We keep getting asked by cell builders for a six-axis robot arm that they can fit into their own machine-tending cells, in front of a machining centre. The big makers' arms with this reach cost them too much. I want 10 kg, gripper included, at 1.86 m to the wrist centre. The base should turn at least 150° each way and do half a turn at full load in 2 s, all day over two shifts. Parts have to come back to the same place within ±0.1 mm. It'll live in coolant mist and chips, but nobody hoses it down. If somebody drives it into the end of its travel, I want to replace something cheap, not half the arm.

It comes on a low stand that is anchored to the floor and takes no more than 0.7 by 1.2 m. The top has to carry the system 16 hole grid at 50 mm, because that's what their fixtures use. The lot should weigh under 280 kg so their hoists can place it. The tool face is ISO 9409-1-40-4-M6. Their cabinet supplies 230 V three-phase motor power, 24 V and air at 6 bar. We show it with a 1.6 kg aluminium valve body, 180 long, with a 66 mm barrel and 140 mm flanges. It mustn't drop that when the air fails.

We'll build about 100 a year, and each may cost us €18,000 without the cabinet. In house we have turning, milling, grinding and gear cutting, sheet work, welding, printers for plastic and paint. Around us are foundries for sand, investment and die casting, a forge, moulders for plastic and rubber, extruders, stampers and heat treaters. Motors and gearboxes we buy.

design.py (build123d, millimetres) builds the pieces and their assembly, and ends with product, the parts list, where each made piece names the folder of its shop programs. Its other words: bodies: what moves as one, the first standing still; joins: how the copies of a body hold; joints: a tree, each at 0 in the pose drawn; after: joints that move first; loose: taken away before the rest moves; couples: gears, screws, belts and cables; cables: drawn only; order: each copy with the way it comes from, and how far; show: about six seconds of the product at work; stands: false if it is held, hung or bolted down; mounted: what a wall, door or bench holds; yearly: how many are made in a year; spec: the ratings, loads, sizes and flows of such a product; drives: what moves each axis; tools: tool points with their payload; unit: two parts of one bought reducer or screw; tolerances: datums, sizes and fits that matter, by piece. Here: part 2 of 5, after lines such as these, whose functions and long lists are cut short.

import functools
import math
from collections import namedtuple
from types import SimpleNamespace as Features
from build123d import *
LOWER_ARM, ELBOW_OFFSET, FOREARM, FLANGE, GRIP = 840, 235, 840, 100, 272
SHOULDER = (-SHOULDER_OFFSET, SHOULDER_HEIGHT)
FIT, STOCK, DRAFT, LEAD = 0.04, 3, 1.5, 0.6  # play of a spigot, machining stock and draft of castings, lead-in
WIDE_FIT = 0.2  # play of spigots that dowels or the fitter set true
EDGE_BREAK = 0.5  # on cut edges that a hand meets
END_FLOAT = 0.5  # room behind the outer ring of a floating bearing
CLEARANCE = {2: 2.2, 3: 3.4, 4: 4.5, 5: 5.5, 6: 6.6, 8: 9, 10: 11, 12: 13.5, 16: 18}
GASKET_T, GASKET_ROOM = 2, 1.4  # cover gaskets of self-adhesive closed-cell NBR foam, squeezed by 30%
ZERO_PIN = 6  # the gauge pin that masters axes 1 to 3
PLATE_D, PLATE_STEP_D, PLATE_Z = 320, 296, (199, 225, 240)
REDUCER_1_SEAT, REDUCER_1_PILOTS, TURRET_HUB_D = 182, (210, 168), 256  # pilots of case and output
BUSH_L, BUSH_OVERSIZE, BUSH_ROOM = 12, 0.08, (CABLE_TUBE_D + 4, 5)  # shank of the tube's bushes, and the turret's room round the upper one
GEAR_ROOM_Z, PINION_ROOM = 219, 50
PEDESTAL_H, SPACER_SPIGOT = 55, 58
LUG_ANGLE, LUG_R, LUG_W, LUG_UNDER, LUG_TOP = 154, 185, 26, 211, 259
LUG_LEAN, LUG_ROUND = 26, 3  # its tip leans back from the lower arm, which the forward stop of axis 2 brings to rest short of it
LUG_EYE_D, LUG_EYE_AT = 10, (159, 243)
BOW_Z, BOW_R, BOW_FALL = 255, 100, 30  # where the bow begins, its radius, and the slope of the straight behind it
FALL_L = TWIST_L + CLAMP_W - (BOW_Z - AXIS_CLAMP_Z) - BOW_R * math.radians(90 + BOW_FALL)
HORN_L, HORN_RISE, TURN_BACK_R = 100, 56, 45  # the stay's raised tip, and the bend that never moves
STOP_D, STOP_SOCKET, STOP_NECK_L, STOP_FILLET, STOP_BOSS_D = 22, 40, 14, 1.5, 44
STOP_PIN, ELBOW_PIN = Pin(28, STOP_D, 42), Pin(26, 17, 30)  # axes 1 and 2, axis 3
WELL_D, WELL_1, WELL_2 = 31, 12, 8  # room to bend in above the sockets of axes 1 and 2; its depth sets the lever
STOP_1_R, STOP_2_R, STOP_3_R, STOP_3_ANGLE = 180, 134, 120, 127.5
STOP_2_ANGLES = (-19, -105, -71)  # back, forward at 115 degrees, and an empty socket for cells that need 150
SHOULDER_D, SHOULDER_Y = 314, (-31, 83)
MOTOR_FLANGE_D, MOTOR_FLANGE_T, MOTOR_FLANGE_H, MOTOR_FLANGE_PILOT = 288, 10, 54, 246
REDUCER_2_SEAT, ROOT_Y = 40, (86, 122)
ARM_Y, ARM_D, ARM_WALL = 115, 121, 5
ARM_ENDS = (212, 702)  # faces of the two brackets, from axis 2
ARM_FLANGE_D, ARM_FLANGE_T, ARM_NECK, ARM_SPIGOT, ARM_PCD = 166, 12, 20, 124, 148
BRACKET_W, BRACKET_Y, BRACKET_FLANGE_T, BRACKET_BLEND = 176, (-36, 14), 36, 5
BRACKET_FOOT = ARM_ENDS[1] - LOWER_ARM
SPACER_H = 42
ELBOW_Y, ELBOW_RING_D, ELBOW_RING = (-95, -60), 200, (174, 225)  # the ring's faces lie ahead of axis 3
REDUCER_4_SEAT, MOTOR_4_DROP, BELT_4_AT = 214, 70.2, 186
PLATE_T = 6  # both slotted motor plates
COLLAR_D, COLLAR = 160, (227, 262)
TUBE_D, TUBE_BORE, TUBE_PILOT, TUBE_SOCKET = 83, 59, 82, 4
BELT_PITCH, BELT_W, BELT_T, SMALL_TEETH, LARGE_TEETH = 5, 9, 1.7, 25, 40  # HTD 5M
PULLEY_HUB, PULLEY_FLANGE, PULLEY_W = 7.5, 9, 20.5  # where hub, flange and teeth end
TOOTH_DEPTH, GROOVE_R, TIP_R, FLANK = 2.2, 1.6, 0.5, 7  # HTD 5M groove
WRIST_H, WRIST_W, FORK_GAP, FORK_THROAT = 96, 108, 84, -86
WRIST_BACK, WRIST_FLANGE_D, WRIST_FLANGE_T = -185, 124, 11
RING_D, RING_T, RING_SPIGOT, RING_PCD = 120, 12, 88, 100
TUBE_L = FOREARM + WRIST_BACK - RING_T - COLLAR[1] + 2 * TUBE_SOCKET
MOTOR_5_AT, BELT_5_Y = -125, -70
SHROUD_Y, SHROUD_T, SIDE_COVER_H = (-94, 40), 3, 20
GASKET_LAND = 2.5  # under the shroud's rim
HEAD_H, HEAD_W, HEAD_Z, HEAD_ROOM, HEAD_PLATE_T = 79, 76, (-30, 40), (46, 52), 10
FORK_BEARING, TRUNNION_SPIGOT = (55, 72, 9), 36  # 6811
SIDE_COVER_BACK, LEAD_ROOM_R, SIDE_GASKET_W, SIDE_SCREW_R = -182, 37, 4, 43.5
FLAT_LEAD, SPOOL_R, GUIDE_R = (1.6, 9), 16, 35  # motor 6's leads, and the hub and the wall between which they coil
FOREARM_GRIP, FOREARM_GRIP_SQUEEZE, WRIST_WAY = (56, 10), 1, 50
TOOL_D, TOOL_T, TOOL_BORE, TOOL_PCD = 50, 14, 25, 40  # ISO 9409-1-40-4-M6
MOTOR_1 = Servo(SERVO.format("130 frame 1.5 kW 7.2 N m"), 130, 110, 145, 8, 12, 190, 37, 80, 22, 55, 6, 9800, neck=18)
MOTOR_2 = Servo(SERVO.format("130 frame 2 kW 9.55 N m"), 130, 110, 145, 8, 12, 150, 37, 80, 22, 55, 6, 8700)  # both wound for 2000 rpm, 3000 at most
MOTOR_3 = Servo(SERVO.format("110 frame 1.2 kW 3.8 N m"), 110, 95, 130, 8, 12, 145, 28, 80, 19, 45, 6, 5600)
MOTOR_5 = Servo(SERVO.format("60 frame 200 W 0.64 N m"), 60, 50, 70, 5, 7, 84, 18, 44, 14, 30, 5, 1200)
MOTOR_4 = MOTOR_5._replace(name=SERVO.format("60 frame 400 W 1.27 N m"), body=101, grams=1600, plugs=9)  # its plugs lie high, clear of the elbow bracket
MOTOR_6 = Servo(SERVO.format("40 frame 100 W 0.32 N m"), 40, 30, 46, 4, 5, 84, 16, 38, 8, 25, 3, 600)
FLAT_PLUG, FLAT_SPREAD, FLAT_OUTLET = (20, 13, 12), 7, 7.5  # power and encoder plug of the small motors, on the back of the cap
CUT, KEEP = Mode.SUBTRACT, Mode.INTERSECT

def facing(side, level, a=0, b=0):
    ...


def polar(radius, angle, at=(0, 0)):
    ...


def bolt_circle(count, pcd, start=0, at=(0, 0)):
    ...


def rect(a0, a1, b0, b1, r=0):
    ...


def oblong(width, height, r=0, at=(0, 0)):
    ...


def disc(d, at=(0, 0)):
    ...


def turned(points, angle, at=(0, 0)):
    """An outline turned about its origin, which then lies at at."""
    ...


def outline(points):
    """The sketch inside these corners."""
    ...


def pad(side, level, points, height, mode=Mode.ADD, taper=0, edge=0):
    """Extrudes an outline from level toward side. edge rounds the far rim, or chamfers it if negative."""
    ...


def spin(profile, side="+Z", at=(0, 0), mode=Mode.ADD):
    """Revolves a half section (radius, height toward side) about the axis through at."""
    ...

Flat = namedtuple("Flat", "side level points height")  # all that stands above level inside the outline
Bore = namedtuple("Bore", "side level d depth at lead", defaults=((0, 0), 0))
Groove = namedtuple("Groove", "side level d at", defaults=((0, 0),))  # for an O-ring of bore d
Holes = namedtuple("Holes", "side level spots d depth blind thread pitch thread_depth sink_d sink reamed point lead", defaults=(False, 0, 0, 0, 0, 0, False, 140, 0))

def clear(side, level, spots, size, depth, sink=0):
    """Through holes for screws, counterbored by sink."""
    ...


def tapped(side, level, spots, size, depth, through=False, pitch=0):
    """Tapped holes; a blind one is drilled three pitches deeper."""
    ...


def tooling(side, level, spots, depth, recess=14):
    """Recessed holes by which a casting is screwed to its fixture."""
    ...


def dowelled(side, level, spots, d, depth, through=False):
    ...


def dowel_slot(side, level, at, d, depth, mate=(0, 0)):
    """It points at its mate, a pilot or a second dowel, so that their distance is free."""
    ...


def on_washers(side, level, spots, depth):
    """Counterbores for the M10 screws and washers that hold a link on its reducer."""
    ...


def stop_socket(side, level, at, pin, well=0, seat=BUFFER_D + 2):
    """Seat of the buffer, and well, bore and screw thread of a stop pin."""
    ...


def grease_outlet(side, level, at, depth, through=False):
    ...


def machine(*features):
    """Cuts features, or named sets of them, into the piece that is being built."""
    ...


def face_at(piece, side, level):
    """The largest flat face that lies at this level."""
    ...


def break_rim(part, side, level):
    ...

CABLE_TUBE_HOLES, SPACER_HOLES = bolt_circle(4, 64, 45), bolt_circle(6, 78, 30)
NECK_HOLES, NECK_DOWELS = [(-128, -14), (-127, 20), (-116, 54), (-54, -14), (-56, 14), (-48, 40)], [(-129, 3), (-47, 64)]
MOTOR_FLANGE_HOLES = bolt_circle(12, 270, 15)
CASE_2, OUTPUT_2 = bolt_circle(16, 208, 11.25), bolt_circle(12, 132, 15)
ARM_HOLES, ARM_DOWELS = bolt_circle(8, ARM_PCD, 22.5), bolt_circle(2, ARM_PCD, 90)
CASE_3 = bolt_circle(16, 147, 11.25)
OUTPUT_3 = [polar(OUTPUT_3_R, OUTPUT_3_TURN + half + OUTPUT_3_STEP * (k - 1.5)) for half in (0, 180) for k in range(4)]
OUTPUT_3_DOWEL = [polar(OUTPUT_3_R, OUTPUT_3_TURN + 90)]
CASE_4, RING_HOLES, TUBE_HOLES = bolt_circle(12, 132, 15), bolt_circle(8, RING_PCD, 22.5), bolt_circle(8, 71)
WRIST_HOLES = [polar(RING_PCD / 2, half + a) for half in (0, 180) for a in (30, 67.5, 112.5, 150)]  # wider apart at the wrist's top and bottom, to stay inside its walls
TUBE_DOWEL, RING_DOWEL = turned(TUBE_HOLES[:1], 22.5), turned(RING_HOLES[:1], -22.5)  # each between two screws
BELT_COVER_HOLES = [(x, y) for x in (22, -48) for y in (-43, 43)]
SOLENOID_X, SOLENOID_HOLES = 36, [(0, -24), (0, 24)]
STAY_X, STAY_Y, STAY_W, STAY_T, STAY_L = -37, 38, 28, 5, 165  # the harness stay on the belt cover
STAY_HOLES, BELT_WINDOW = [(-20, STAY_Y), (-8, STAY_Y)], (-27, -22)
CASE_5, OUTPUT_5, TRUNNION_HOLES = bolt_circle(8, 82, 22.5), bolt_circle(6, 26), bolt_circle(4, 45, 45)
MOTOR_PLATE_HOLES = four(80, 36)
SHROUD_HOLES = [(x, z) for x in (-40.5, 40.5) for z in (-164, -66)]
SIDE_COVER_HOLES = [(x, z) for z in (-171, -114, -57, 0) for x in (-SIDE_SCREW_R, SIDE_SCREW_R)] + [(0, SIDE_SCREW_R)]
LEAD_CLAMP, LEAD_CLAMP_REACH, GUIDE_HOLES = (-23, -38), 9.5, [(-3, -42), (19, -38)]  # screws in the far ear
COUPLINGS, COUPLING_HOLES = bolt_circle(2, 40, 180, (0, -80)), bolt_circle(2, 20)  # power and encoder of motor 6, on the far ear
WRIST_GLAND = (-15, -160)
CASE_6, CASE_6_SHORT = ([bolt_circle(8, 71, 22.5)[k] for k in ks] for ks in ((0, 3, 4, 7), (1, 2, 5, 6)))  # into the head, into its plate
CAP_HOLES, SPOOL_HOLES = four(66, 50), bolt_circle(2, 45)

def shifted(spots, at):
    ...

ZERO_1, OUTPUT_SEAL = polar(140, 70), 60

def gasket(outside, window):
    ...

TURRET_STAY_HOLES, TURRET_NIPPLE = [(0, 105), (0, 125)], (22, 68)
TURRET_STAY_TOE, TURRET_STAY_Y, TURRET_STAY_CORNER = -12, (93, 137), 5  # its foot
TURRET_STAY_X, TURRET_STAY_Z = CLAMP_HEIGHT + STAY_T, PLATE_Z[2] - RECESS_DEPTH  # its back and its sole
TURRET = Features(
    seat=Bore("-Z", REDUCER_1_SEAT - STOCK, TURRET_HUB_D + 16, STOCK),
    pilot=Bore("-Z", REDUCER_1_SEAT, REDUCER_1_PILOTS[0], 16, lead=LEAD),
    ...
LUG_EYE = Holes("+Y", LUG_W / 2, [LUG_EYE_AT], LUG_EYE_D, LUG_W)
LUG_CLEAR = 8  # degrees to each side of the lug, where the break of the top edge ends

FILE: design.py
def turret_lug():
    foot = PLATE_Z[0]
    tip = LUG_R - (LUG_UNDER - foot) * math.tan(math.radians(DRAFT))
    crown = tip - (LUG_TOP - LUG_UNDER) * math.tan(math.radians(LUG_LEAN))
    with BuildPart() as part:
        pad("+Z", foot, rect(130, LUG_R + 10, -LUG_W / 2, LUG_W / 2), LUG_TOP + 1 - foot, taper=DRAFT)
        pad("+Y", -LUG_W, [(140, foot), (LUG_R, foot), (tip, LUG_UNDER, 4), (crown, LUG_TOP, 10), (142, LUG_TOP)], 2 * LUG_W, KEEP)
        flanks = part.faces().sort_by(Axis.Y)
        fillet([edge for flank in (flanks[0], flanks[-1]) for edge in flank.edges().sort_by(Axis.Z)[1:].sort_by(Axis.X)[1:]], LUG_ROUND)
    return part.part


@functools.cache
def turret_plate_casting():
    under, rim, top = PLATE_Z
    cored, hub = REDUCER_1_PILOTS[0] / 2 - STOCK, TURRET_HUB_D / 2
    with BuildPart() as part:
        spin([(22, top + STOCK), (23, GEAR_ROOM_Z - STOCK), (71, GEAR_ROOM_Z - STOCK, 3), (72, under - 4), (cored - 1, under - 4, 3), (cored, REDUCER_1_SEAT - STOCK),
              (hub, REDUCER_1_SEAT - STOCK), (hub + 1, under, 3), (PLATE_D / 2, under), (PLATE_D / 2 - 1, rim, 3), (PLATE_STEP_D / 2 + 0.5, rim, 3), (PLATE_STEP_D / 2, top + STOCK)])
        add(turret_lug(), rotation=(0, 0, LUG_ANGLE))
    return part.part


def make_turret_plate():
    with BuildPart() as part:
        add(turret_plate_casting())
        machine(TURRET)
        r, top = PLATE_STEP_D / 2 - EDGE_BREAK, PLATE_Z[2]
        revolve(Rot(0, 0, LUG_ANGLE + LUG_CLEAR) * (Plane.XZ * outline([(r, top), (r + 1, top), (r + 1, top - 1)])), Axis.Z, 360 - 2 * LUG_CLEAR, mode=CUT)
        with Locations(Rot(0, 0, LUG_ANGLE) * facing(LUG_EYE.side, 0, *LUG_EYE_AT).location):
            Cylinder(LUG_EYE_D / 2, LUG_W, mode=CUT)
    return part.part


TURRET_CLAMP = polar(FALL_L, -BOW_FALL, polar(BOW_R, 90 - BOW_FALL, (BOW_R, BOW_Z)))  # y and z
RETURN_CLAMP = (200, TURRET_CLAMP[1])  # on the stay's back, for the lines of motors 1 and 2
LOOP_CLAMP = polar(HORN_L, HORN_RISE, TURRET_CLAMP)  # the fixed end of the loop over axis 2
TURRET_STAY = Features(
    holes=clear("+Z", TURRET_STAY_Z + STAY_T, TURRET_STAY_HOLES, 5, STAY_T),
    clamp_threads=tapped("+X", TURRET_STAY_X, [TURRET_CLAMP, RETURN_CLAMP, LOOP_CLAMP], 8, STAY_T, through=True),
)


def turret_stay_web():
    """The upright, its arm and the horn, in y and z, from where the bend ends."""
    (near, far), bend, r = TURRET_STAY_Y, TURRET_STAY_Z + 2 * STAY_T, TURRET_STAY_CORNER
    (knee, level), half = TURRET_CLAMP, STAY_W / 2
    under, top, mitre = level - half, level + half, half * math.tan(math.radians(HORN_RISE) / 2)
    tip = turned([(half, -half, half), (half, half, half)], HORN_RISE, LOOP_CLAMP)
    return [(far, bend), (far, under, r), (knee + mitre, under, half), *tip, (knee - mitre, top, r), (near, top, r), (near, bend)]


def make_turret_stay():  # carries the clamps at which the harness's free lengths over axes 1 and 2 end
    (near, far), toe, back, sole = TURRET_STAY_Y, TURRET_STAY_TOE, TURRET_STAY_X, TURRET_STAY_Z
    with BuildPart() as part:
        pad("+Y", near, [(toe, sole), (back, sole, 2 * STAY_T), (back, sole + 2 * STAY_T), (back - STAY_T, sole + 2 * STAY_T), (back - STAY_T, sole + STAY_T, STAY_T), (toe, sole + STAY_T)], far - near)
        fillet(part.edges().filter_by(Axis.Z).group_by(Axis.X)[0], TURRET_STAY_CORNER)
        pad("-X", back, turret_stay_web(), STAY_T)
        machine(TURRET_STAY)
    return part.part


def motor_holes(motor):
    return bolt_circle(4 if motor.frame > 40 else 2, motor.pcd, 45)


def spacer_features(motor, height):
    return Features(
        pilot=Bore("+Z", height, motor.pilot, height - 20, lead=LEAD),
        way=Bore("+Z", 20, PINION_ROOM, 23),
        groove=Groove("+Z", height, motor.pilot + 5),
        foot_groove=Groove("-Z", 0, 90),
        motor_threads=tapped("+Z", height, motor_holes(motor), motor.screw, 17),
        holes=clear("+Z", 20, SPACER_HOLES, 6, 20),
    )


PEDESTAL, SPACER = spacer_features(MOTOR_1, PEDESTAL_H), spacer_features(MOTOR_3, SPACER_H)
SPACER_CORNER, PEDESTAL_CLAMP = 14, (-35, 28)
PEDESTAL.clamp_thread = tapped("+X", MOTOR_1.frame / 2, [PEDESTAL_CLAMP], 8, 12)


def motor_spacer(motor, height, features):
    with BuildPart() as part:
        pad("+Z", 0, oblong(motor.frame, motor.frame, SPACER_CORNER), height)
        pad("-Z", 0, disc(SPACER_SPIGOT - FIT), 3, edge=-LEAD)
        machine(features)
    return part.part


def make_motor_pedestal():
    return motor_spacer(MOTOR_1, PEDESTAL_H, PEDESTAL)


def make_motor_spacer():
    return motor_spacer(MOTOR_3, SPACER_H, SPACER)


# ================================================================ shoulder and lower arm
ZERO_2_R, ZERO_2_ANGLE, STOP_2_SEAT = 127, 125, SHOULDER_Y[1] - STOCK
NECK_POCKET = [(-106, 254, 8), (-68, 254, 8), (-68, 304, 8), (-106, 290, 8)]
NECK_DISH, NECK_DISH_DEPTH = [(-133, 248, 18), (-38, 248, 22), (-38, 318, 24), (-133, 289, 20)], 7
HOUSING = Features(
    near=Flat("-Y", SHOULDER_Y[0], rect(-320, 40, 220, 620), STOCK),
    tooling=tooling("-Y", SHOULDER_Y[0], [polar(137, a, SHOULDER) for a in (0, 90, 180, 240)], REDUCER_2_SEAT - SHOULDER_Y[0]),
    flange_pilot=Bore("-Y", SHOULDER_Y[0], MOTOR_FLANGE_PILOT, 5, SHOULDER, LEAD),
    flange_groove=Groove("-Y", SHOULDER_Y[0], 252, SHOULDER),
    flange_threads=tapped("-Y", SHOULDER_Y[0], shifted(MOTOR_FLANGE_HOLES, SHOULDER), 8, 18),
    seat=Bore("+Y", REDUCER_2_SEAT + STOCK, 228, STOCK, SHOULDER),
    pilot=Bore("+Y", REDUCER_2_SEAT, 182, 26, SHOULDER, LEAD),
    groove=Groove("+Y", REDUCER_2_SEAT, 188, SHOULDER),
    case_threads=tapped("+Y", REDUCER_2_SEAT, shifted(CASE_2, SHOULDER), 8, 17),
    stops=Features(**{f"socket_{k}": stop_socket("+Y", STOP_2_SEAT, polar(STOP_2_R, a, SHOULDER), STOP_PIN, WELL_2) for k, a in enumerate(STOP_2_ANGLES)}),
    zero=dowelled("+Y", SHOULDER_Y[1] - 1, [polar(ZERO_2_R, ZERO_2_ANGLE, SHOULDER)], ZERO_PIN, 12),
    sole=Flat("-Z", PLATE_Z[2], rect(-155, 35, -45, 95), 8),
    bush_room=Bore("-Z", PLATE_Z[2], *BUSH_ROOM),  # the rib turns round the fixed cable tube
    neck_threads=tapped("-Z", PLATE_Z[2], NECK_HOLES, 10, 23),
    dowel=dowelled("-Z", PLATE_Z[2], NECK_DOWELS[:1], 8, 11),
    dowel_slot=dowel_slot("-Z", PLATE_Z[2], NECK_DOWELS[1], 8, 11, mate=NECK_DOWELS[0]),
)


def shoulder_neck():
    near, foot = SHOULDER_Y[0] - STOCK, PLATE_Z[2] - 6
    with BuildPart() as part:
        pad("+Y", near, [(-143, foot), (-32, foot), (-32, 400), (-143, 400)], SHOULDER_Y[1] - near - 3, taper=1.2)
        pad("+Z", foot - 5, [(-160, 10), (-107, 90), (-160, 90)], 180, CUT)
    return part.part


@functools.cache
def shoulder_housing_casting():
    near, far, r, seat = SHOULDER_Y[0] - STOCK, SHOULDER_Y[1], SHOULDER_D / 2, REDUCER_2_SEAT
    with BuildPart() as part:
        spin([(0, near), (r + 1, near), (r - 1.5, far, 5), (0, far)], "+Y", SHOULDER)
        add(shoulder_neck())
        fillet(part.edges(Select.NEW).filter_by_position(Axis.Y, near + 1, far), 8)
        pad("+Y", near, [(-50, PLATE_Z[2] - 5), (20, PLATE_Z[2] - 5), (20, 310, 60), (2, 470), (-50, 470)], 12, taper=2)
        spin([(0, near), (120, near), (118.5, 14, 6), (87, 14), (88, seat + STOCK), (112, seat + STOCK), (118, seat - 10, 4), (146, seat - 10, 8), (147.5, far), (0, far)], "+Y", SHOULDER, CUT)
        for angle, half in [(a, STOP_BOSS_D / 2 + 2) for a in STOP_2_ANGLES] + [(ZERO_2_ANGLE, 11)]:
            pad("+Y", seat - 12, turned([(114.5, -half, half - 1), (150, -half), (150, half), (114.5, half, half - 1)], angle, SHOULDER), far - seat + 11, taper=DRAFT)
        pad("+Y", near, NECK_POCKET, 50, CUT, taper=3, edge=4)
        pad("+Y", near, NECK_DISH, STOCK + NECK_DISH_DEPTH, CUT, taper=10, edge=5)
    return part.part


def make_shoulder_housing():
    with BuildPart() as part:
        add(shoulder_housing_casting())
        machine(HOUSING)
        break_rim(part, "-Y", SHOULDER_Y[0])
    return part.part


MOTOR_FLANGE_SECTION = [(MOTOR_2.pilot / 2, 5, -1), (108, 5), (108, -4), ((MOTOR_FLANGE_PILOT - FIT) / 2, -4, -LEAD), ((MOTOR_FLANGE_PILOT - FIT) / 2, 0),
                        (MOTOR_FLANGE_D / 2, 0, -0.5), (MOTOR_FLANGE_D / 2, MOTOR_FLANGE_T, -1), (116, MOTOR_FLANGE_T), (116, 16, -2), (86, 16),
                        (86, MOTOR_FLANGE_H, -2), (MOTOR_2.pilot / 2, MOTOR_FLANGE_H, -LEAD)]
MOTOR_FLANGE = Features(
    holes=clear("+Z", MOTOR_FLANGE_T, MOTOR_FLANGE_HOLES, 8, MOTOR_FLANGE_T),
    motor_threads=tapped("+Z", MOTOR_FLANGE_H, motor_holes(MOTOR_2), 8, 17),
    groove=Groove("+Z", MOTOR_FLANGE_H, MOTOR_2.pilot + 5),
    nipple_thread=tapped("+Z", 16, [(0, 100)], 6, 11, through=True),
)


def make_motor_flange():
    with BuildPart() as part:
        spin(MOTOR_FLANGE_SECTION)
        machine(MOTOR_FLANGE)
    return part.part


ROOT_CLAMP, ROOT_WAY = (0, 85), (0, 143)
ROOT = Features(
    hub=Flat("-Y", ROOT_Y[0], rect(-100, 100, -100, 100, 12), 6),
    pilot=Bore("-Y", ROOT_Y[0], 160, 4, lead=LEAD),
    groove=Groove("-Y", ROOT_Y[0] + 4, OUTPUT_SEAL),
    sump=Bore("-Y", ROOT_Y[0] + 4, 52, 4),  # leads the grease from the reducer's middle bore to the outlet
    back=Bore("+Y", ROOT_Y[1] + 6, 156, 6, lead=3),  # the chamfer takes up the draft of the cast face
    reducer_holes=on_washers("+Y", ROOT_Y[1], OUTPUT_2, ROOT_Y[1] - ROOT_Y[0] - 4),
    outlet=grease_outlet("+Y", ROOT_Y[1], (0, -20), ROOT_Y[1] - ROOT_Y[0] - 4, through=True),
    zero_seat=Bore("+Y", ROOT_Y[1] + 22, 14, 22, polar(ZERO_2_R, ZERO_2_ANGLE)),
    zero=dowelled("+Y", ROOT_Y[1], [polar(ZERO_2_R, ZERO_2_ANGLE)], ZERO_PIN, ROOT_Y[1] - ROOT_Y[0], through=True),
    cable_bed=Flat("+Y", ROOT_Y[1], rect(-21, 21, 60, 130, 11), 45),
    clamp_thread=tapped("+Y", ROOT_Y[1], [ROOT_CLAMP], 8, 14),
    top=Flat("+Z", ARM_ENDS[0], rect(-95, 95, 20, 210), 8),
    tube_pilot=Bore("+Z", ARM_ENDS[0], ARM_SPIGOT, 4, (0, ARM_Y), LEAD),
    cable_way=Bore("+Z", ARM_ENDS[0] - 4, 46, 90, ROOT_WAY),
    tube_threads=tapped("+Z", ARM_ENDS[0], shifted(ARM_HOLES, (0, ARM_Y)), 8, 20),
    dowels=dowelled("+Z", ARM_ENDS[0], shifted(ARM_DOWELS, (0, ARM_Y)), 8, 10),
)


def both_ways(points, half, taper=1.2):
    """An outline in y and z, drawn to both sides of the parting x = 0."""
    with BuildPart() as part:
        pad("+X", 0, points, half, taper=taper)
        mirror(about=Plane.YZ)
    return part.part


@functools.cache
def root_bracket_casting():
    inner, outer, top, half = ROOT_Y[0], ROOT_Y[1] + 5, ARM_ENDS[0] + 5, ARM_FLANGE_D / 2 + 1
    near, far = ARM_Y - half - 1, ARM_Y + half + 1
    with BuildPart() as part:
        add(both_ways([(inner - 5, -100), (outer, -100), (outer, 100, 30), (far, 162, 12), (far, top), (near, top), (near, 180, 10),
                       (inner + 2, 162, 6), (inner + 2, 98), (inner - 5, 88)], half + 1))
        pad("+Y", 0, [(-half, -half, half), (half, -half, half), (half, top + 5), (-half, top + 5)], 220, KEEP)
        pad("+Z", -100, [(-half - 1, near + 1, 78), (half + 1, near + 1, 78), (half + 1, far - 2, 40), (0, far), (-half - 1, far - 2, 40)], 330, KEEP)
        pad("+Z", 150, turned(rect(half - 6, half + 20, -40, 40), -50, (0, ARM_Y)), top, CUT)  # clears the corner of motor 1 beyond the back stop
        for side, level in (("+X", -half), ("-X", half)):
            pad(side, level, [(112, 180, 8), (181, 180, 6), (181, 164, 8), (112, 104, 8)], 52, CUT, taper=2, edge=3)
    return part.part


def make_root_bracket():
    with BuildPart() as part:
        add(root_bracket_casting())
        machine(ROOT)
        chamfer(face_at(part, "-Y", ROOT_Y[0]).outer_wire().edges().sort_by(Axis.Z)[:3], EDGE_BREAK)
        break_rim(part, "+Z", ARM_ENDS[0])
    return part.part


ARM_TUBE_L = ARM_ENDS[1] - ARM_ENDS[0] - 2 * (ARM_FLANGE_T + ARM_NECK)
ARM_SPIGOT_H, WELD_BEVEL, BACKING = 3, 3.5, (3, 6)  # the lip that centres the tube and backs the weld
TUBE_FLANGE = Features(
    holes=clear("+Z", ARM_FLANGE_T, ARM_HOLES, 8, ARM_FLANGE_T),
    dowels=dowelled("-Z", 0, ARM_DOWELS, 8, ARM_FLANGE_T, through=True),
)


def tube_flange_section(stock=0):
    """A weld-neck flange: the butt weld lies clear of the corner. Face and spigot keep stock until the arm is welded."""
    r, spigot, end = ARM_D / 2, (ARM_SPIGOT - WIDE_FIT) / 2 + stock, ARM_FLANGE_T + ARM_NECK
    lip, bore = r - ARM_WALL - 0.2, r - ARM_WALL - BACKING[0]
    return [(bore, -ARM_SPIGOT_H, -1), (spigot, -ARM_SPIGOT_H, -LEAD), (spigot, -stock), (ARM_FLANGE_D / 2, -stock), (ARM_FLANGE_D / 2, ARM_FLANGE_T, -1),
            (r, ARM_FLANGE_T, 5), (r, end, -WELD_BEVEL), (lip, end), (lip, end + BACKING[1], -1), (bore, end + BACKING[1], -1)]


def make_arm_tube():
    with BuildPart() as part:
        spin(rect(ARM_D / 2 - ARM_WALL, ARM_D / 2, 0, ARM_TUBE_L))
    return part.part


def make_tube_flange():
    with BuildPart() as part:
        spin(tube_flange_section())
        machine(TUBE_FLANGE)
    return part.part


BRACKET_CLAMP, GREASE_3_Y = (72, ARM_Y), -3  # the grease enters behind the reducer's spigot
BRACKET_DECK = BRACKET_FOOT + BRACKET_FLANGE_T
BRACKET_HEEL = (-8, -110)  # y and z where the edge breaks of sole and seat run out into the round heel
ZERO_3_R, ZERO_3_ANGLE = 90, -30
BRACKET = Features(
    seat=Flat("-Y", BRACKET_Y[0], rect(-100, 100, -125, 100), 8),
    pilot=Bore("-Y", BRACKET_Y[0], 130, 38, lead=LEAD),
    motor_pilot=Bore("-Y", BRACKET_Y[0] + 38, SPACER_SPIGOT, 12),
    groove=Groove("-Y", BRACKET_Y[0], 134),
    case_threads=tapped("-Y", BRACKET_Y[0], CASE_3, 6, 16),
    motor_seat=Bore("+Y", BRACKET_Y[1] + 6, 150, 6),
    spacer_threads=tapped("+Y", BRACKET_Y[1], SPACER_HOLES, 6, 12, through=True),
    sole=Flat("-Z", BRACKET_FOOT, rect(-100, 100, -45, 210), 8),
    tube_pilot=Bore("-Z", BRACKET_FOOT, ARM_SPIGOT, 4, (0, ARM_Y), LEAD),
    cable_way=Bore("-Z", BRACKET_FOOT + 4, 90, BRACKET_FLANGE_T - 2, (0, ARM_Y)),
    tube_threads=tapped("-Z", BRACKET_FOOT, shifted(ARM_HOLES, (0, ARM_Y)), 8, 20),
    clamp_thread=tapped("-Z", BRACKET_FOOT, [BRACKET_CLAMP], 8, BRACKET_FLANGE_T + 1, through=True),
    dowels=dowelled("-Z", BRACKET_FOOT, shifted(ARM_DOWELS, (0, ARM_Y)), 8, 10),
    nipple_thread=tapped("+X", BRACKET_W / 2, [(GREASE_3_Y, 0)], 6, 24, through=True),
    zero=dowelled("-Y", BRACKET_Y[0], [polar(ZERO_3_R, ZERO_3_ANGLE)], ZERO_PIN, BRACKET_Y[1] + 4 - BRACKET_Y[0], through=True),
)

@functools.cache
def elbow_bracket_casting():
    near, inner, foot, half, far = BRACKET_Y[0] - 5, BRACKET_Y[1] + 4, BRACKET_FOOT - 5, BRACKET_W / 2, ARM_Y + ARM_FLANGE_D / 2 + 3
    with BuildPart() as part:
        add(both_ways([(near, foot, 45), (far + 5, foot), (far + 5, BRACKET_DECK + 1), (inner, BRACKET_DECK + 1, 24), (inner, 100), (near, 100)], half + 1))
        pad("+Y", -60, [(-half, foot - 5), (half, foot - 5), (half, half, half), (-half, half, half)], 280, KEEP)
        pad("+Z", foot - 5, [(-half, -60), (half, -60), (half, far, half), (-half, far, half)], 260, KEEP)
        sides = [face for face in part.faces() if abs(face.normal_at().X) > 0.5]
        fillet([edge for edge in part.edges() if sum(edge in side.edges() for side in sides) == 1], BRACKET_BLEND)
        pad("-X", half, rect(near - 20, 38, foot - 20, -106, 12), 10, CUT, taper=25)  # clears the back of motor 4 beyond the stop
    return part.part


def make_elbow_bracket():
    with BuildPart() as part:
        add(elbow_bracket_casting())
        machine(BRACKET)
        chamfer([edge for edge in face_at(part, "-Y", BRACKET_Y[0]).outer_wire().edges() if edge.center().Z > BRACKET_HEEL[1]], EDGE_BREAK)
        chamfer([edge for edge in face_at(part, "-Z", BRACKET_FOOT).outer_wire().edges() if edge.center().Y > BRACKET_HEEL[0]], EDGE_BREAK)
    return part.part


# ================================================================ elbow and forearm
AXIS_4 = (0, ELBOW_OFFSET)
STOP_3_AT, STOP_3_SEAT = polar(STOP_3_R, STOP_3_ANGLE), BRACKET_Y[0] - 3  # its boss stands up close to the bracket
ZERO_4_ANGLE, ZERO_4_W = 225, 16


def round_axis_4(spots):
    """Places given across the forearm (up, sideways), as y and z of the elbow housing."""
    return [(p[1], ELBOW_OFFSET + p[0], *p[2:]) for p in spots]


ELBOW = Features(
    hub=Bore("+Y", ELBOW_Y[1] + STOCK, 132, STOCK),
    pilot=Bore("+Y", ELBOW_Y[1], 118, 6, lead=LEAD),
    tooling=tooling("+Y", ELBOW_Y[1] - 4, OUTPUT_3[::2], ELBOW_Y[1] - ELBOW_Y[0]),
    groove=Groove("+Y", ELBOW_Y[1] - 6, OUTPUT_SEAL),
    dowel_slot=dowel_slot("+Y", ELBOW_Y[1] - 6, OUTPUT_3_DOWEL[0], 10, 12),
    stop=stop_socket("+Y", STOP_3_SEAT, STOP_3_AT, ELBOW_PIN, seat=STOP_BOSS_D + 2),
    zero=dowelled("+Y", ELBOW_Y[1] - 1, [polar(ZERO_3_R, ZERO_3_ANGLE + 90)], ZERO_PIN, 14),
    sump=Holes("+Y", ELBOW_Y[1] - 6, [(0, 0)], 12, 10, blind=True),
    outlet=grease_outlet("+X", 81, (ELBOW_Y[1] - 16, 0), 81),
    reducer_holes=on_washers("-Y", ELBOW_Y[0], OUTPUT_3, ELBOW_Y[1] - ELBOW_Y[0] - 6),
    front=Bore("-X", -ELBOW_RING[1] - 8, ELBOW_RING_D, 8, AXIS_4),
    reducer_seat=Bore("-X", -ELBOW_RING[1], 142, ELBOW_RING[1] - REDUCER_4_SEAT, AXIS_4, LEAD),
    reducer_room=Bore("-X", -REDUCER_4_SEAT, 102, 13, AXIS_4),
    case_threads=tapped("-X", -REDUCER_4_SEAT, round_axis_4(CASE_4), 5, 12),
    zero_notch=Flat("-X", 4 - ELBOW_RING[1], round_axis_4(turned(rect(82, 104, -ZERO_4_W / 2, ZERO_4_W / 2, 4.5), ZERO_4_ANGLE)), 4),
    rear=Flat("+X", -ELBOW_RING[0], round_axis_4([(112, -57, 11), (112, 57, 11), (-62, 57, 20), (-108, 37, 11), (-108, -37, 11), (-62, -57, 20)]), 32),
    belt_room=Flat("+X", -REDUCER_4_SEAT + 12, round_axis_4([(39, -40, 34), (39, 40, 34), (-95, 25, 22), (-95, -25, 22)]), REDUCER_4_SEAT - 12 - ELBOW_RING[0]),
    cover_threads=tapped("+X", -ELBOW_RING[0], round_axis_4(BELT_COVER_HOLES), 5, 13),
)
ELBOW_CHEEK = [(86, -86, 78), (74, 98, 14), (-122, 126, 70), (-180, 262, 12), (-204, 262, 12), (-204, 168, 40), (-48, -86, 86)]
# Sections of the neck: height, front and back in the cheek, y of the free edge, and how far that lies ahead
ELBOW_NECK = [(62, -132, -98, -64, 3), (98, -154, -120, -32, 18), (124, -172, -144, 4, 30), (146, -188, -166, 34, 15), (166, -200, -182, 55, 0)]
ELBOW_NECK_Y, ELBOW_NECK_R = -80, 7  # its root in the cheek, and its corners


def elbow_ring():
    back, front, r = ELBOW_RING[0], ELBOW_RING[1], ELBOW_RING_D / 2
    with BuildPart() as part:
        spin([(30, back - 8), (r, back - 8), (r, front - 19, 4), (r - 8, front - 16, 2), (r - 8, front + 8), (30, front + 8)], "-X", AXIS_4)
        pad("+Z", 120, [(-front - 5, 0), (-front - 2.5, ELBOW_Y[0]), (-back - 2, ELBOW_Y[0]), (-back - 1, -58), (-back + 3, -52), (-back + 4, 0),
                        (-back + 3, 52), (-back - 1, 58), (-back - 2, r + 5), (-front - 2.5, r + 5)], 240, KEEP)
    return part.part


@functools.cache
def elbow_housing_casting():
    with BuildPart() as part:
        pad("-Y", ELBOW_Y[1] - 1, ELBOW_CHEEK, ELBOW_Y[1] - ELBOW_Y[0] - 1, taper=3, edge=10)
        pad("+Y", ELBOW_Y[1] - 2, disc(131), STOCK + 2, taper=20)
        pad("+Y", ELBOW_Y[1] - 2, disc(STOP_BOSS_D + 1, STOP_3_AT), STOP_3_SEAT + STOCK - ELBOW_Y[1] + 2, taper=2)
        # the neck sweeps in from the cheek to the underside of the ring; its free edge passes ahead of the belt cover's seat
        for z, x0, x1, y1, ahead in ELBOW_NECK:
            section = [(x0, ELBOW_NECK_Y), (x1, ELBOW_NECK_Y), (x1 - ahead, y1), (x0 - ahead, y1)]
            with BuildSketch(Plane.XY.offset(z)):
                add(outline([(*corner, ELBOW_NECK_R) for corner in section]))
        loft()
        add(elbow_ring())
    return part.part


def make_elbow_housing():
    with BuildPart() as part:
        add(elbow_housing_casting())
        machine(ELBOW)
        break_rim(part, "-X", -ELBOW_RING[1])
    return part.part


BELT_COVER = Features(
    motor_pilot=Bore("-Z", 0, MOTOR_4.pilot + 0.3, PLATE_T, (-MOTOR_4_DROP, 0)),
    cable_way=Bore("-Z", 0, 34, PLATE_T),
    motor_threads=tapped("-Z", 0, shifted(motor_holes(MOTOR_4), (-MOTOR_4_DROP, 0)), 5, PLATE_T, through=True),
    valve_threads=tapped("-Z", 0, shifted(SOLENOID_HOLES, (SOLENOID_X, 0)), 3, PLATE_T, through=True),
    stay_threads=tapped("-Z", 0, STAY_HOLES, 5, PLATE_T, through=True),
    window=Bore("-Z", 0, 16, PLATE_T, BELT_WINDOW),  # the belt is seen and plucked through it while it is tensioned
)
BELT_COVER_SCREWS = clear("-Z", 0, BELT_COVER_HOLES, 5, PLATE_T)
SLOT_TRAVEL = 3  # for belt tension


def make_belt_cover():
    with BuildPart() as part:
        pad("+Z", 0, [(52, -52, 30), (52, 52, 30), (-60, 52, 20), (-103, 33, 8), (-103, -33, 8), (-60, -52, 20)], PLATE_T)
        for at in BELT_COVER_HOLES:
            pad("+Z", 0, oblong(CLEARANCE[5] + SLOT_TRAVEL, CLEARANCE[5], CLEARANCE[5] / 2, at), PLATE_T, CUT)
        machine(BELT_COVER)
    return part.part


STAY_SCREWS = clear("+Z", STAY_T, [(x, 0) for x, _ in STAY_HOLES], 5, STAY_T)
STAY_THREAD = tapped("+X", STAY_X + STAY_T, [(0, STAY_L - STAY_W / 2)], 8, STAY_T, through=True)


def make_harness_stay():  # carries the clamp at the moving end of the loop over axis 3
    with BuildPart() as part:
        pad("+Y", -STAY_W / 2, [(0, 0), (0, STAY_T), (STAY_X + STAY_T, STAY_T, STAY_T), (STAY_X + STAY_T, STAY_L), (STAY_X, STAY_L), (STAY_X, 0, 2 * STAY_T)], STAY_W)
        machine(STAY_SCREWS, STAY_THREAD)
    return part.part


def pulley_radius(teeth):
    return teeth * BELT_PITCH / (2 * math.pi) - 0.57


def pulley_section(teeth, bore):
    r, hub = pulley_radius(teeth), bore / 2 + HUB_WALL
    return [(bore / 2, 0, -0.5), (hub, 0, -0.5), (hub, PULLEY_HUB), (r + 2.5, PULLEY_HUB), (r + 2.5, PULLEY_FLANGE), (r, PULLEY_FLANGE), (r, PULLEY_W), (bore / 2, PULLEY_W, -0.5)]


def pulley_outline(teeth):
    """HTD 5M: each groove has a round floor, flared flanks and rounded tips."""
    r, floor = pulley_radius(teeth), GROOVE_R * math.tan(math.radians(45 - FLANK / 2))
    mouth = floor + TOOTH_DEPTH * math.tan(math.radians(FLANK))
    rim = math.sqrt(r ** 2 - (mouth + TIP_R) ** 2)
    groove = [(rim, -mouth, TIP_R), (r - TOOTH_DEPTH, -floor, GROOVE_R), (r - TOOTH_DEPTH, floor, GROOVE_R), (rim, mouth, TIP_R)]
    return [p for k in range(teeth) for p in turned(groove, 360 * k / teeth)]


SET_SCREW_Z, HUB_WALL, PULLEY_KEYWAY, HOLLOW_SHAFT = 4, 8, MOTOR_5.shaft / 2 + 2.3, 45
SMALL_PULLEY_THREADS = [tapped("+X", MOTOR_5.shaft / 2 + HUB_WALL, [(0, SET_SCREW_Z)], 4, MOTOR_5.shaft / 2 + HUB_WALL - PULLEY_KEYWAY, through=True)]
LARGE_PULLEY_THREADS = [tapped(side, HOLLOW_SHAFT / 2 + HUB_WALL, [(0, SET_SCREW_Z)], 4, HUB_WALL + 0.5, through=True) for side in ("+X", "+Y")]


def pulley(teeth, bore):
    with BuildPart() as part:
        spin(pulley_section(teeth, bore))
        split(bisect_by=Plane.XY.offset(PULLEY_FLANGE), keep=Keep.BOTTOM)
        pad("+Z", PULLEY_FLANGE, pulley_outline(teeth), PULLEY_W - PULLEY_FLANGE)
        machine(Bore("+Z", PULLEY_W, bore, PULLEY_W - PULLEY_FLANGE, lead=0.5))
    return part.part


def make_small_pulley():
    with BuildPart() as part:
        add(pulley(SMALL_TEETH, MOTOR_5.shaft))
        pad("+Z", 0, rect(0, PULLEY_KEYWAY, -MOTOR_5.key / 2, MOTOR_5.key / 2), PULLEY_W, CUT)
        machine(*SMALL_PULLEY_THREADS)
    return part.part


def make_large_pulley():
    with BuildPart() as part:
        add(pulley(LARGE_TEETH, HOLLOW_SHAFT))
        machine(*LARGE_PULLEY_THREADS)
    return part.part


def make_belt(teeth, span):  # teeth left off
    """The back of a toothed belt, round a pulley at the origin and a small one at -x."""
    large, small = pulley_radius(teeth), pulley_radius(SMALL_TEETH)
    wrap = 90 + math.degrees(math.asin((large - small) / span))
    with BuildPart() as part:
        with BuildSketch():
            for over, mode in ((BELT_T, Mode.ADD), (0, CUT)):
                with BuildLine():
                    big = CenterArc((0, 0), large + over, -wrap, 2 * wrap)
                    little = CenterArc((-span, 0), small + over, wrap, 360 - 2 * wrap)
                    Line(big @ 1, little @ 0)
                    Line(little @ 1, big @ 0)
                make_face(mode=mode)
        extrude(amount=BELT_W)
    return part.part


COLLAR_L, COLLAR_SEAT = COLLAR[1] - COLLAR[0], REDUCER_4_SEAT + 30 - COLLAR[0]
SLEEVE_D, SLEEVE_BORE, SLEEVE_L, SLEEVE_RIM = 34, 29, 65, (56, 3)
COLLAR_SECTION = [(24, COLLAR_SEAT + SLEEVE_RIM[1], -0.5), (SLEEVE_RIM[0] / 2, COLLAR_SEAT + SLEEVE_RIM[1]), (SLEEVE_RIM[0] / 2, COLLAR_SEAT, -0.4),
                  (55, COLLAR_SEAT), (55, COLLAR_SEAT - 2, -0.5), (74, COLLAR_SEAT - 2), (74, 0), (COLLAR_D / 2, 0, -0.5), (COLLAR_D / 2, COLLAR_L, 5),
                  (TUBE_PILOT / 2, COLLAR_L, -0.4), (TUBE_PILOT / 2, COLLAR_L - TUBE_SOCKET), (24, COLLAR_L - TUBE_SOCKET, -1)]
COLLAR_CUTS = Features(
    tube_holes=clear("-Z", COLLAR_SEAT, TUBE_HOLES, 5, COLLAR_L - TUBE_SOCKET - COLLAR_SEAT, sink=6),
    reducer_holes=clear("+Z", COLLAR_L, RING_HOLES, 5, COLLAR_L - COLLAR_SEAT, sink=6),
    zero_notch=Flat("+Z", COLLAR_L - 12, turned(rect(66, 96, -ZERO_4_W / 2, ZERO_4_W / 2, 5.5), ZERO_4_ANGLE), 12),
    dowel=dowelled("+Z", COLLAR_L - TUBE_SOCKET, TUBE_DOWEL, 5, 6),
)


def make_collar():
    with BuildPart() as part:
        spin(COLLAR_SECTION)
        machine(COLLAR_CUTS)
    return part.part


SLEEVE_SECTION = [(SLEEVE_BORE / 2, -SLEEVE_L, -1.2), (SLEEVE_D / 2, -SLEEVE_L, -0.5), (SLEEVE_D / 2, 0), ((SLEEVE_RIM[0] - WIDE_FIT) / 2, 0, -0.3),
                  ((SLEEVE_RIM[0] - WIDE_FIT) / 2, SLEEVE_RIM[1] - 0.15, -0.4), (SLEEVE_BORE / 2, SLEEVE_RIM[1] - 0.15, -1.2)]


def make_cable_sleeve():  # keeps the harness off the spinning input of reducer 4
    with BuildPart() as part:
        spin(SLEEVE_SECTION)
    return part.part


FOREARM_SECTION = [(TUBE_BORE / 2, 0, -0.5), ((TUBE_PILOT - FIT) / 2, 0, -LEAD), ((TUBE_PILOT - FIT) / 2, TUBE_SOCKET + 1), (TUBE_D / 2, TUBE_SOCKET + 2), (TUBE_D / 2, TUBE_L - TUBE_SOCKET - 2),
                   ((TUBE_PILOT - FIT) / 2, TUBE_L - TUBE_SOCKET - 1), ((TUBE_PILOT - FIT) / 2, TUBE_L, -LEAD), (TUBE_BORE / 2, TUBE_L, -0.5)]
FOREARM_THREADS = [tapped("-Z", 0, TUBE_HOLES, 5, 14), tapped("+Z", TUBE_L, TUBE_HOLES, 5, 14)]
FOREARM_DOWELS = [dowel_slot(end.side, end.level, TUBE_DOWEL[0], 5, 7) for end in FOREARM_THREADS]


def make_forearm_tube():
    with BuildPart() as part:
        spin(FOREARM_SECTION)
        machine(*FOREARM_THREADS, *FOREARM_DOWELS)
    return part.part


# ================================================================ wrist
GRIP_SEAT = 4 + FOREARM_GRIP_SQUEEZE - FOREARM_GRIP[1]  # the floor of the wrist body's pilot squeezes the grip against this shoulder
RING_SECTION = [(WRIST_WAY / 2, TUBE_SOCKET - RING_T, -1), (TUBE_PILOT / 2, TUBE_SOCKET - RING_T), (TUBE_PILOT / 2, -RING_T, -0.4), (RING_D / 2, -RING_T, -2), (RING_D / 2, 0, -0.5),
                ((RING_SPIGOT - FIT) / 2, 0), ((RING_SPIGOT - FIT) / 2, 3, -LEAD), (FOREARM_GRIP[0] / 2, 3, -1), (FOREARM_GRIP[0] / 2, GRIP_SEAT), (WRIST_WAY / 2, GRIP_SEAT)]
RING = Features(
    tube_holes=clear("+Z", 3, TUBE_HOLES, 5, RING_T + 3 - TUBE_SOCKET, sink=5.5),
    body_holes=clear("-Z", -RING_T, WRIST_HOLES, 5, RING_T),
    tube_dowel=dowelled("-Z", TUBE_SOCKET - RING_T, TUBE_DOWEL, 5, 6),
    body_dowel=dowelled("+Z", 0, RING_DOWEL, 5, 6),
)


def make_wrist_ring():
    with BuildPart() as part:
        spin(RING_SECTION)
        machine(RING)
    return part.part


SIDE, COVER_BACK = WRIST_W / 2, WRIST_BACK + WRIST_FLANGE_T + 1
ZERO_5, ZERO_5_PIN, ZERO_6_ANGLE, ZERO_6_W = polar(43, 54), 4, 225, 5  # the hole lies outside the side gasket, and the cover's rim shuts it
WRIST = Features(
    near=Flat("-Y", -SIDE, rect(-64, 64, COVER_BACK - 1, 54, 11), 8),
    far=Flat("+Y", SIDE, rect(-64, 64, WRIST_BACK - 12, 54, 11), 8),
    reducer_bore=Bore("-Y", -SIDE, 66, SIDE - FORK_GAP / 2, lead=LEAD),
    case_threads=tapped("-Y", -SIDE, CASE_5, 4, SIDE - FORK_GAP / 2, through=True),
    plate_threads=tapped("-Y", -SIDE, shifted(MOTOR_PLATE_HOLES, (0, MOTOR_5_AT)) + SHROUD_HOLES[::2], 4, 13),
    shroud_threads=tapped("-Y", -SIDE, SHROUD_HOLES[1::2], 4, SIDE - FORK_GAP / 2, through=True),
    bearing=Bore("+Y", SIDE, FORK_BEARING[1] + FIT / 2, FORK_BEARING[2] + END_FLOAT, lead=LEAD),  # the outer ring floats: reducer 5 locates the head
    bearing_lip=Bore("+Y", SIDE - FORK_BEARING[2], 68, SIDE - FORK_GAP / 2 - FORK_BEARING[2]),
    cover_threads=tapped("+Y", SIDE, SIDE_COVER_HOLES, 3, 7),
    ear_threads=tapped("+Y", SIDE, [LEAD_CLAMP, *GUIDE_HOLES] + [hole for at in COUPLINGS for hole in shifted(COUPLING_HOLES, at)], 3, 7),  # blind: they lie in the sealed room
    zero=dowelled("+Y", SIDE, [ZERO_5], ZERO_5_PIN, SIDE - FORK_GAP / 2, through=True),
    back=Flat("-Z", WRIST_BACK, oblong(140, 140), 6),
    pilot=Bore("-Z", WRIST_BACK, RING_SPIGOT, 4, lead=LEAD),
    cable_way=Bore("-Z", WRIST_BACK + 4, WRIST_WAY, 18),
    ring_threads=tapped("-Z", WRIST_BACK, WRIST_HOLES, 5, 10),
    dowel_slot=dowel_slot("-Z", WRIST_BACK, RING_DOWEL[0], 5, 6.5),
    gland_seat=Holes("+X", WRIST_H / 2 + 2, [WRIST_GLAND], 24, 4),
    gland_thread=tapped("+X", WRIST_H / 2 - 2, [WRIST_GLAND], 16, 16, through=True, pitch=1.5),
)


def wrist_side(grow=0, back=COVER_BACK):
    """The wrist seen along axis 5."""
    r = WRIST_H / 2 + grow
    return [(-r, back), (r, back), (r, r, r), (-r, r, r)]


FORK_ROOM = [(-60, FORK_THROAT - 8), (-30, FORK_THROAT), (30, FORK_THROAT), (60, FORK_THROAT - 8), (60, 60), (-60, 60)]
MOTOR_ROOM = rect(-35.5, 35.5, -170, FORK_THROAT - 4, 8)
PLUG_BAY = [(-14, -170, 4), (-10, COVER_BACK, 4), (10, COVER_BACK, 4), (14, -170, 4)]  # on the far side, where the harness's plugs pass behind motor 5


def wrist_flange():
    r = WRIST_FLANGE_D / 2
    with BuildPart() as part:
        pad("+Z", WRIST_BACK - 5, disc(2 * r), WRIST_FLANGE_T + 8)
        pad("+X", -r - 1, [(0, WRIST_BACK - 4), (r + 1, WRIST_BACK - 2.5), (r + 1, COVER_BACK - 2.5), (0, COVER_BACK - 1), (-r - 1, COVER_BACK - 2.5), (-r - 1, WRIST_BACK - 2.5)], 2 * r + 2, KEEP)
        split(bisect_by=facing("+Y", SIDE + STOCK), keep=Keep.BOTTOM)
    return part.part


@functools.cache
def wrist_body_casting():
    with BuildPart() as part:
        pad("+Y", 0, wrist_side(0.6, WRIST_BACK + 2), SIDE + STOCK, taper=1.2)
        mirror(about=Plane.XZ)
        add(wrist_flange())
        pad("+Y", -FORK_GAP / 2, FORK_ROOM, FORK_GAP, CUT)
        pad("+Y", -SIDE - STOCK, MOTOR_ROOM, SIDE + STOCK, CUT, taper=DRAFT)
        pad("-Y", SIDE + STOCK, MOTOR_ROOM[:1] + PLUG_BAY + MOTOR_ROOM[1:], SIDE + STOCK, CUT, taper=DRAFT)
    return part.part


def make_wrist_body():
    with BuildPart() as part:
        add(wrist_body_casting())
        machine(WRIST)
    return part.part


MOTOR_PLATE = Features(
    motor_pilot=Bore("+Z", PLATE_T, MOTOR_5.pilot + 0.3, PLATE_T),
    motor_threads=tapped("+Z", PLATE_T, motor_holes(MOTOR_5), 5, PLATE_T, through=True),
)
MOTOR_PLATE_SCREWS = clear("+Z", PLATE_T, MOTOR_PLATE_HOLES, 4, PLATE_T)


def make_motor_plate():
    with BuildPart() as part:
        pad("+Z", 0, oblong(WRIST_H - 2 * GASKET_LAND - 1, 62, 4), PLATE_T)
        for at in MOTOR_PLATE_HOLES:
            pad("+Z", 0, oblong(CLEARANCE[4], CLEARANCE[4] + SLOT_TRAVEL, CLEARANCE[4] / 2, at), PLATE_T, CUT)
        machine(MOTOR_PLATE)
    return part.part


SHROUD_SCREWS = clear("-Y", SHROUD_Y[0], SHROUD_HOLES, 4, -SIDE - SHROUD_Y[0], sink=-SIDE - SHROUD_Y[0] - 6)
GASKET_OUTLINE, GASKET_WINDOW = wrist_side(0.8), wrist_side(-GASKET_LAND, COVER_BACK + SHROUD_T)


def make_shroud_gasket():
    return gasket(GASKET_OUTLINE, GASKET_WINDOW)


def make_wrist_shroud():
    """The dark cover: a hood over the axis 5 belt, whose inner lip follows the wrist body's face, with skirts above and below."""
    inner = WRIST_H / 2 + 1
    outer, depth, lip = inner + SHROUD_T, -SIDE - SHROUD_Y[0], GASKET_ROOM + SHROUD_T
    with BuildPart() as part:
        pad("-Y", -SIDE, [(-outer, COVER_BACK), (outer, COVER_BACK), (outer, outer, -28), (-outer, outer, -28)], depth, edge=-7)
        pad("-Y", -SIDE - lip, [(-inner, COVER_BACK + SHROUD_T), (inner, COVER_BACK + SHROUD_T), (inner, inner, -26), (-inner, inner, -26)], depth - lip - SHROUD_T, CUT, edge=-5.5)
        pad("-Y", -SIDE, GASKET_WINDOW, lip, CUT)
        for side, level in (("+X", inner), ("-X", -inner)):
            pad(side, level, [(-SIDE, COVER_BACK), (SHROUD_Y[1], COVER_BACK, -10), (SHROUD_Y[1], FORK_THROAT - 8, -6), (-FORK_GAP / 2 - 1, FORK_THROAT - 8, 6),
                              (-FORK_GAP / 2 - 1, 0), (-SIDE, 20)], SHROUD_T)
        for at in SHROUD_HOLES:
            pad("-Y", -SIDE, disc(12, at), depth - 6)
            pad("-Y", -SIDE, disc(11, at), depth - 2, edge=-2)
        pad("+X", inner, disc(25, WRIST_GLAND), SHROUD_T, CUT)
        pad("+X", inner, rect(WRIST_GLAND[0], SHROUD_Y[1], COVER_BACK, WRIST_GLAND[1] + 12.5), SHROUD_T, CUT)
        add(facing("-Y", GASKET_T - GASKET_ROOM - SIDE) * make_shroud_gasket(), mode=CUT)
        machine(SHROUD_SCREWS)
    return part.part


def lead_room(grow=0):
    """The room under the side cover."""
    r, back = LEAD_ROOM_R + grow, COVER_BACK - 1 - grow
    return [(-r, back, 7 + grow), (r, back, 7 + grow), (r, r, r), (-r, r, r)]


SIDE_COVER = Features(
    room=Flat("-Y", SIDE_COVER_H - 2.5, lead_room(), SIDE_COVER_H - 2.5),
    gasket_bed=Flat("-Y", GASKET_ROOM, lead_room(SIDE_GASKET_W), GASKET_ROOM),  # inside the screws, which draw the rim down on metal
    holes=clear("+Y", SIDE_COVER_H, SIDE_COVER_HOLES, 3, SIDE_COVER_H, sink=SIDE_COVER_H - 10),
)
SIDE_COVER_OUTLINE, SIDE_COVER_EDGE = wrist_side(back=SIDE_COVER_BACK), 1


def make_side_cover():
    with BuildPart() as part:
        pad("+Y", 0, SIDE_COVER_OUTLINE, SIDE_COVER_H, edge=-SIDE_COVER_EDGE)
        machine(SIDE_COVER)
    return part.part


def make_side_gasket():
    return gasket(lead_room(SIDE_GASKET_W - 0.2), lead_room())


HEAD_OUTLINE, HEAD_SEAT = oblong(HEAD_H, HEAD_W, 11), -32
LEAD_CHANNEL = MOTOR_6.frame / 2 + FLAT_PLUG[2] + 1.5  # far wall of the channel in which the plugs pass along motor 6
HEAD = Features(
    room=Flat("+Z", HEAD_Z[0], oblong(*HEAD_ROOM, 8.5), HEAD_Z[1] - HEAD_Z[0]),
    plate_pilot=Bore("+Z", HEAD_Z[1], 64, 2.5, lead=0.4),
    case_threads=tapped("+Z", HEAD_Z[1], CASE_6, 4, 10),
    cap_threads=tapped("-Z", HEAD_Z[0], CAP_HOLES, 4, 10),
    channel=Flat("-Z", 0, rect(-11.5, 11.5, 14, LEAD_CHANNEL, 4.5), -HEAD_Z[0]),
    zero=dowelled("+Y", HEAD_W / 2, [ZERO_5], ZERO_5_PIN, 6),
    reducer_pilot=Bore("-Y", -HEAD_W / 2, 44, HEAD_W / 2 + HEAD_SEAT, lead=0.4),
    reducer_holes=clear("-Y", HEAD_SEAT, OUTPUT_5, 5, -HEAD_SEAT - HEAD_ROOM[1] / 2),
    trunnion_pilot=Bore("+Y", HEAD_W / 2, TRUNNION_SPIGOT, (HEAD_W - HEAD_ROOM[1]) / 2 + 2, lead=LEAD),
    screw_seat=Bore("+Y", 2 - HEAD_ROOM[1] / 2, TRUNNION_SPIGOT - 0.5, 2),
    trunnion_threads=tapped("+Y", HEAD_W / 2, TRUNNION_HOLES, 4, (HEAD_W - HEAD_ROOM[1]) / 2 + 1, through=True),
)


def make_wrist_head():
    with BuildPart() as part:
        pad("+Z", HEAD_Z[0], HEAD_OUTLINE, HEAD_Z[1] - HEAD_Z[0])
        machine(HEAD)
    return part.part


TRUNNION_L = SIDE - HEAD_W / 2
LEAD_GRIP_Z, LEAD_GRIP_D, LEAD_GRIP_L = 4, 30, 6  # seat of the rubber insert that holds motor 6's leads
TRUNNION_SEAT, TRUNNION_RELIEF = FORK_BEARING[0] / 2 + 0.005, TRUNNION_L - FORK_BEARING[2] - 0.5
TRUNNION_SECTION = [(14, -4, -1), ((TRUNNION_SPIGOT - WIDE_FIT) / 2, -4, -LEAD), ((TRUNNION_SPIGOT - WIDE_FIT) / 2, 0), (TRUNNION_SEAT - 0.3, 0, -LEAD),
                    (TRUNNION_SEAT - 0.3, TRUNNION_RELIEF - 1), (TRUNNION_SEAT, TRUNNION_RELIEF), (TRUNNION_SEAT, TRUNNION_L), (29.5, TRUNNION_L), (29.5, TRUNNION_L + 2, -0.5),
                    (LEAD_GRIP_D / 2, TRUNNION_L + 2, -1), (LEAD_GRIP_D / 2, LEAD_GRIP_Z), (14, LEAD_GRIP_Z)]
TRUNNION_SCREWS = clear("+Z", TRUNNION_L + 2, TRUNNION_HOLES, 4, TRUNNION_L + 2, sink=4.5)
TRUNNION_THREADS = tapped("+Z", TRUNNION_L + 2, SPOOL_HOLES, 3, 8)


def make_trunnion():
    with BuildPart() as part:
        spin(TRUNNION_SECTION)
        machine(TRUNNION_SCREWS, TRUNNION_THREADS)
    return part.part


# Motor 6's two flat leads stand on edge and coil like a clock spring, 340 long, between a spool on the trunnion and a guide on the ear.
# From tight on the hub (ten thicknesses in radius) to flat on the wall they give 320 degrees, of which axis 5 takes 250.
SPOOL_FLANGE_T, SPOOL_H, SPOOL_BORE, SPOOL_GAP = 3.5, 13.5, 25, (-105, -40)  # the leads enter the hub between these angles
LEADS_6 = (7, 4)  # places of the power and the encoder lead across the trunnion
GUIDE_H, GUIDE_WALL, GUIDE_ROOF, GUIDE_FOOT_T = 16, 1.5, 1.2, 4
SPOOL_SCREWS = clear("+Z", SPOOL_FLANGE_T, SPOOL_HOLES, 3, SPOOL_FLANGE_T, sink=2)._replace(sink_d=6.5)
GUIDE_SCREWS = clear("+Y", GUIDE_FOOT_T, GUIDE_HOLES, 3, GUIDE_FOOT_T)


def make_lead_spool():
    bore, spigot, rim = SPOOL_BORE / 2, LEAD_GRIP_D / 2 - 0.25, GUIDE_R - 1
    with BuildPart() as part:
        spin([(bore - 0.5, -7), (spigot, -7, -LEAD), (spigot, 0), (rim, 0), (rim, SPOOL_FLANGE_T, 0.5), (bore - 0.5, SPOOL_FLANGE_T)])
        with BuildSketch(Plane.XY.offset(SPOOL_FLANGE_T)):
            with BuildLine(mode=Mode.PRIVATE):
                wall = CenterArc((0, 0), (SPOOL_R + bore) / 2, SPOOL_GAP[1], 360 + SPOOL_GAP[0] - SPOOL_GAP[1])
            SlotArc(wall, SPOOL_R - bore)
        extrude(amount=SPOOL_H - SPOOL_FLANGE_T)
        machine(SPOOL_SCREWS)
    return part.part


def make_lead_guide():
    outside = 2 * (GUIDE_R + GUIDE_WALL)
    with BuildPart() as part:
        pad("+Y", 0, rect(-8, 24, -47, -20, 4), GUIDE_FOOT_T)
        pad("+Y", 0, disc(outside), 1, CUT)  # clears the bearing
        pad("+Y", 1, disc(outside), GUIDE_H + GUIDE_ROOF - 1)
        pad("+Y", 0, disc(2 * GUIDE_R), GUIDE_H, CUT)
        pad("+Y", 0, rect(-outside, 6 - GUIDE_R, -outside, -2), GUIDE_H, CUT)  # where the leads come in
        machine(GUIDE_SCREWS)
    return part.part


HEAD_CAP_L, HEAD_CAP_WALL, HEAD_CAP_FLANGE_T, HEAD_CAP_ROOM, HEAD_GASKET_H = 49, 2.5, 5, (HEAD_ROOM[0], 57), 56
HEAD_CAP_SCREWS = clear("-Z", -HEAD_CAP_FLANGE_T, CAP_HOLES, 4, HEAD_CAP_FLANGE_T)


def make_head_cap():  # over the encoder and the plugs of motor 6
    with BuildPart() as part:
        pad("-Z", 0, HEAD_OUTLINE, HEAD_CAP_FLANGE_T)
        pad("-Z", 0, oblong(*[size + 2 * HEAD_CAP_WALL for size in HEAD_CAP_ROOM], 9), HEAD_CAP_L, edge=5)
        pad("-Z", 0, oblong(*HEAD_CAP_ROOM, 6.5), HEAD_CAP_L - HEAD_CAP_WALL, CUT, edge=2.5)
        pad("-Z", 0, oblong(HEAD_GASKET_H + 0.6, HEAD_W + 2), GASKET_ROOM, CUT)  # bed of the gasket
        machine(HEAD_CAP_SCREWS)
    return part.part


def make_head_gasket():
    return gasket(oblong(HEAD_GASKET_H, HEAD_W, 3), oblong(HEAD_ROOM[0], 2 * LEAD_CHANNEL, 6))


def zero_6_notch(d, face):
    return Flat("+Z", face - 5, turned(rect(d / 2 - 3, d / 2 + 6, -ZERO_6_W / 2, ZERO_6_W / 2, 2.2), ZERO_6_ANGLE), 5)


HEAD_PLATE_SECTION = [(MOTOR_6.pilot / 2, -2, -0.4), ((HEAD.plate_pilot.d - FIT) / 2, -2, -0.4), ((HEAD.plate_pilot.d - FIT) / 2, 0), (HEAD_H / 2, 0, -0.5), (HEAD_H / 2, HEAD_PLATE_T, -0.5),
                      (19, HEAD_PLATE_T, -0.4), (19, HEAD_PLATE_T - 3.5), (MOTOR_6.pilot / 2, HEAD_PLATE_T - 3.5)]

HEAD_PLATE = Features(
    holes=clear("+Z", HEAD_PLATE_T, CASE_6, 4, HEAD_PLATE_T),
    case_threads=tapped("+Z", HEAD_PLATE_T, CASE_6_SHORT, 4, HEAD_PLATE_T, through=True),
    motor_threads=tapped("-Z", -2, bolt_circle(2, MOTOR_6.pcd, 135), 4, 8.1),
    motor_groove=Groove("-Z", -2, 33),
    case_groove=Groove("+Z", HEAD_PLATE_T, 54),
    zero_notch=zero_6_notch(HEAD_H, HEAD_PLATE_T),
)


def make_head_plate():
    with BuildPart() as part:
        spin(HEAD_PLATE_SECTION)
        machine(HEAD_PLATE)
    return part.part


TOOL_SECTION = [(0, -3), ((12 - FIT) / 2, -3, -0.5), ((12 - FIT) / 2, 0), (TOOL_D / 2, 0, -0.5), (TOOL_D / 2, TOOL_T, -0.5), (TOOL_BORE / 2, TOOL_T, -0.5), (TOOL_BORE / 2, TOOL_T - 6), (0, TOOL_T - 6)]
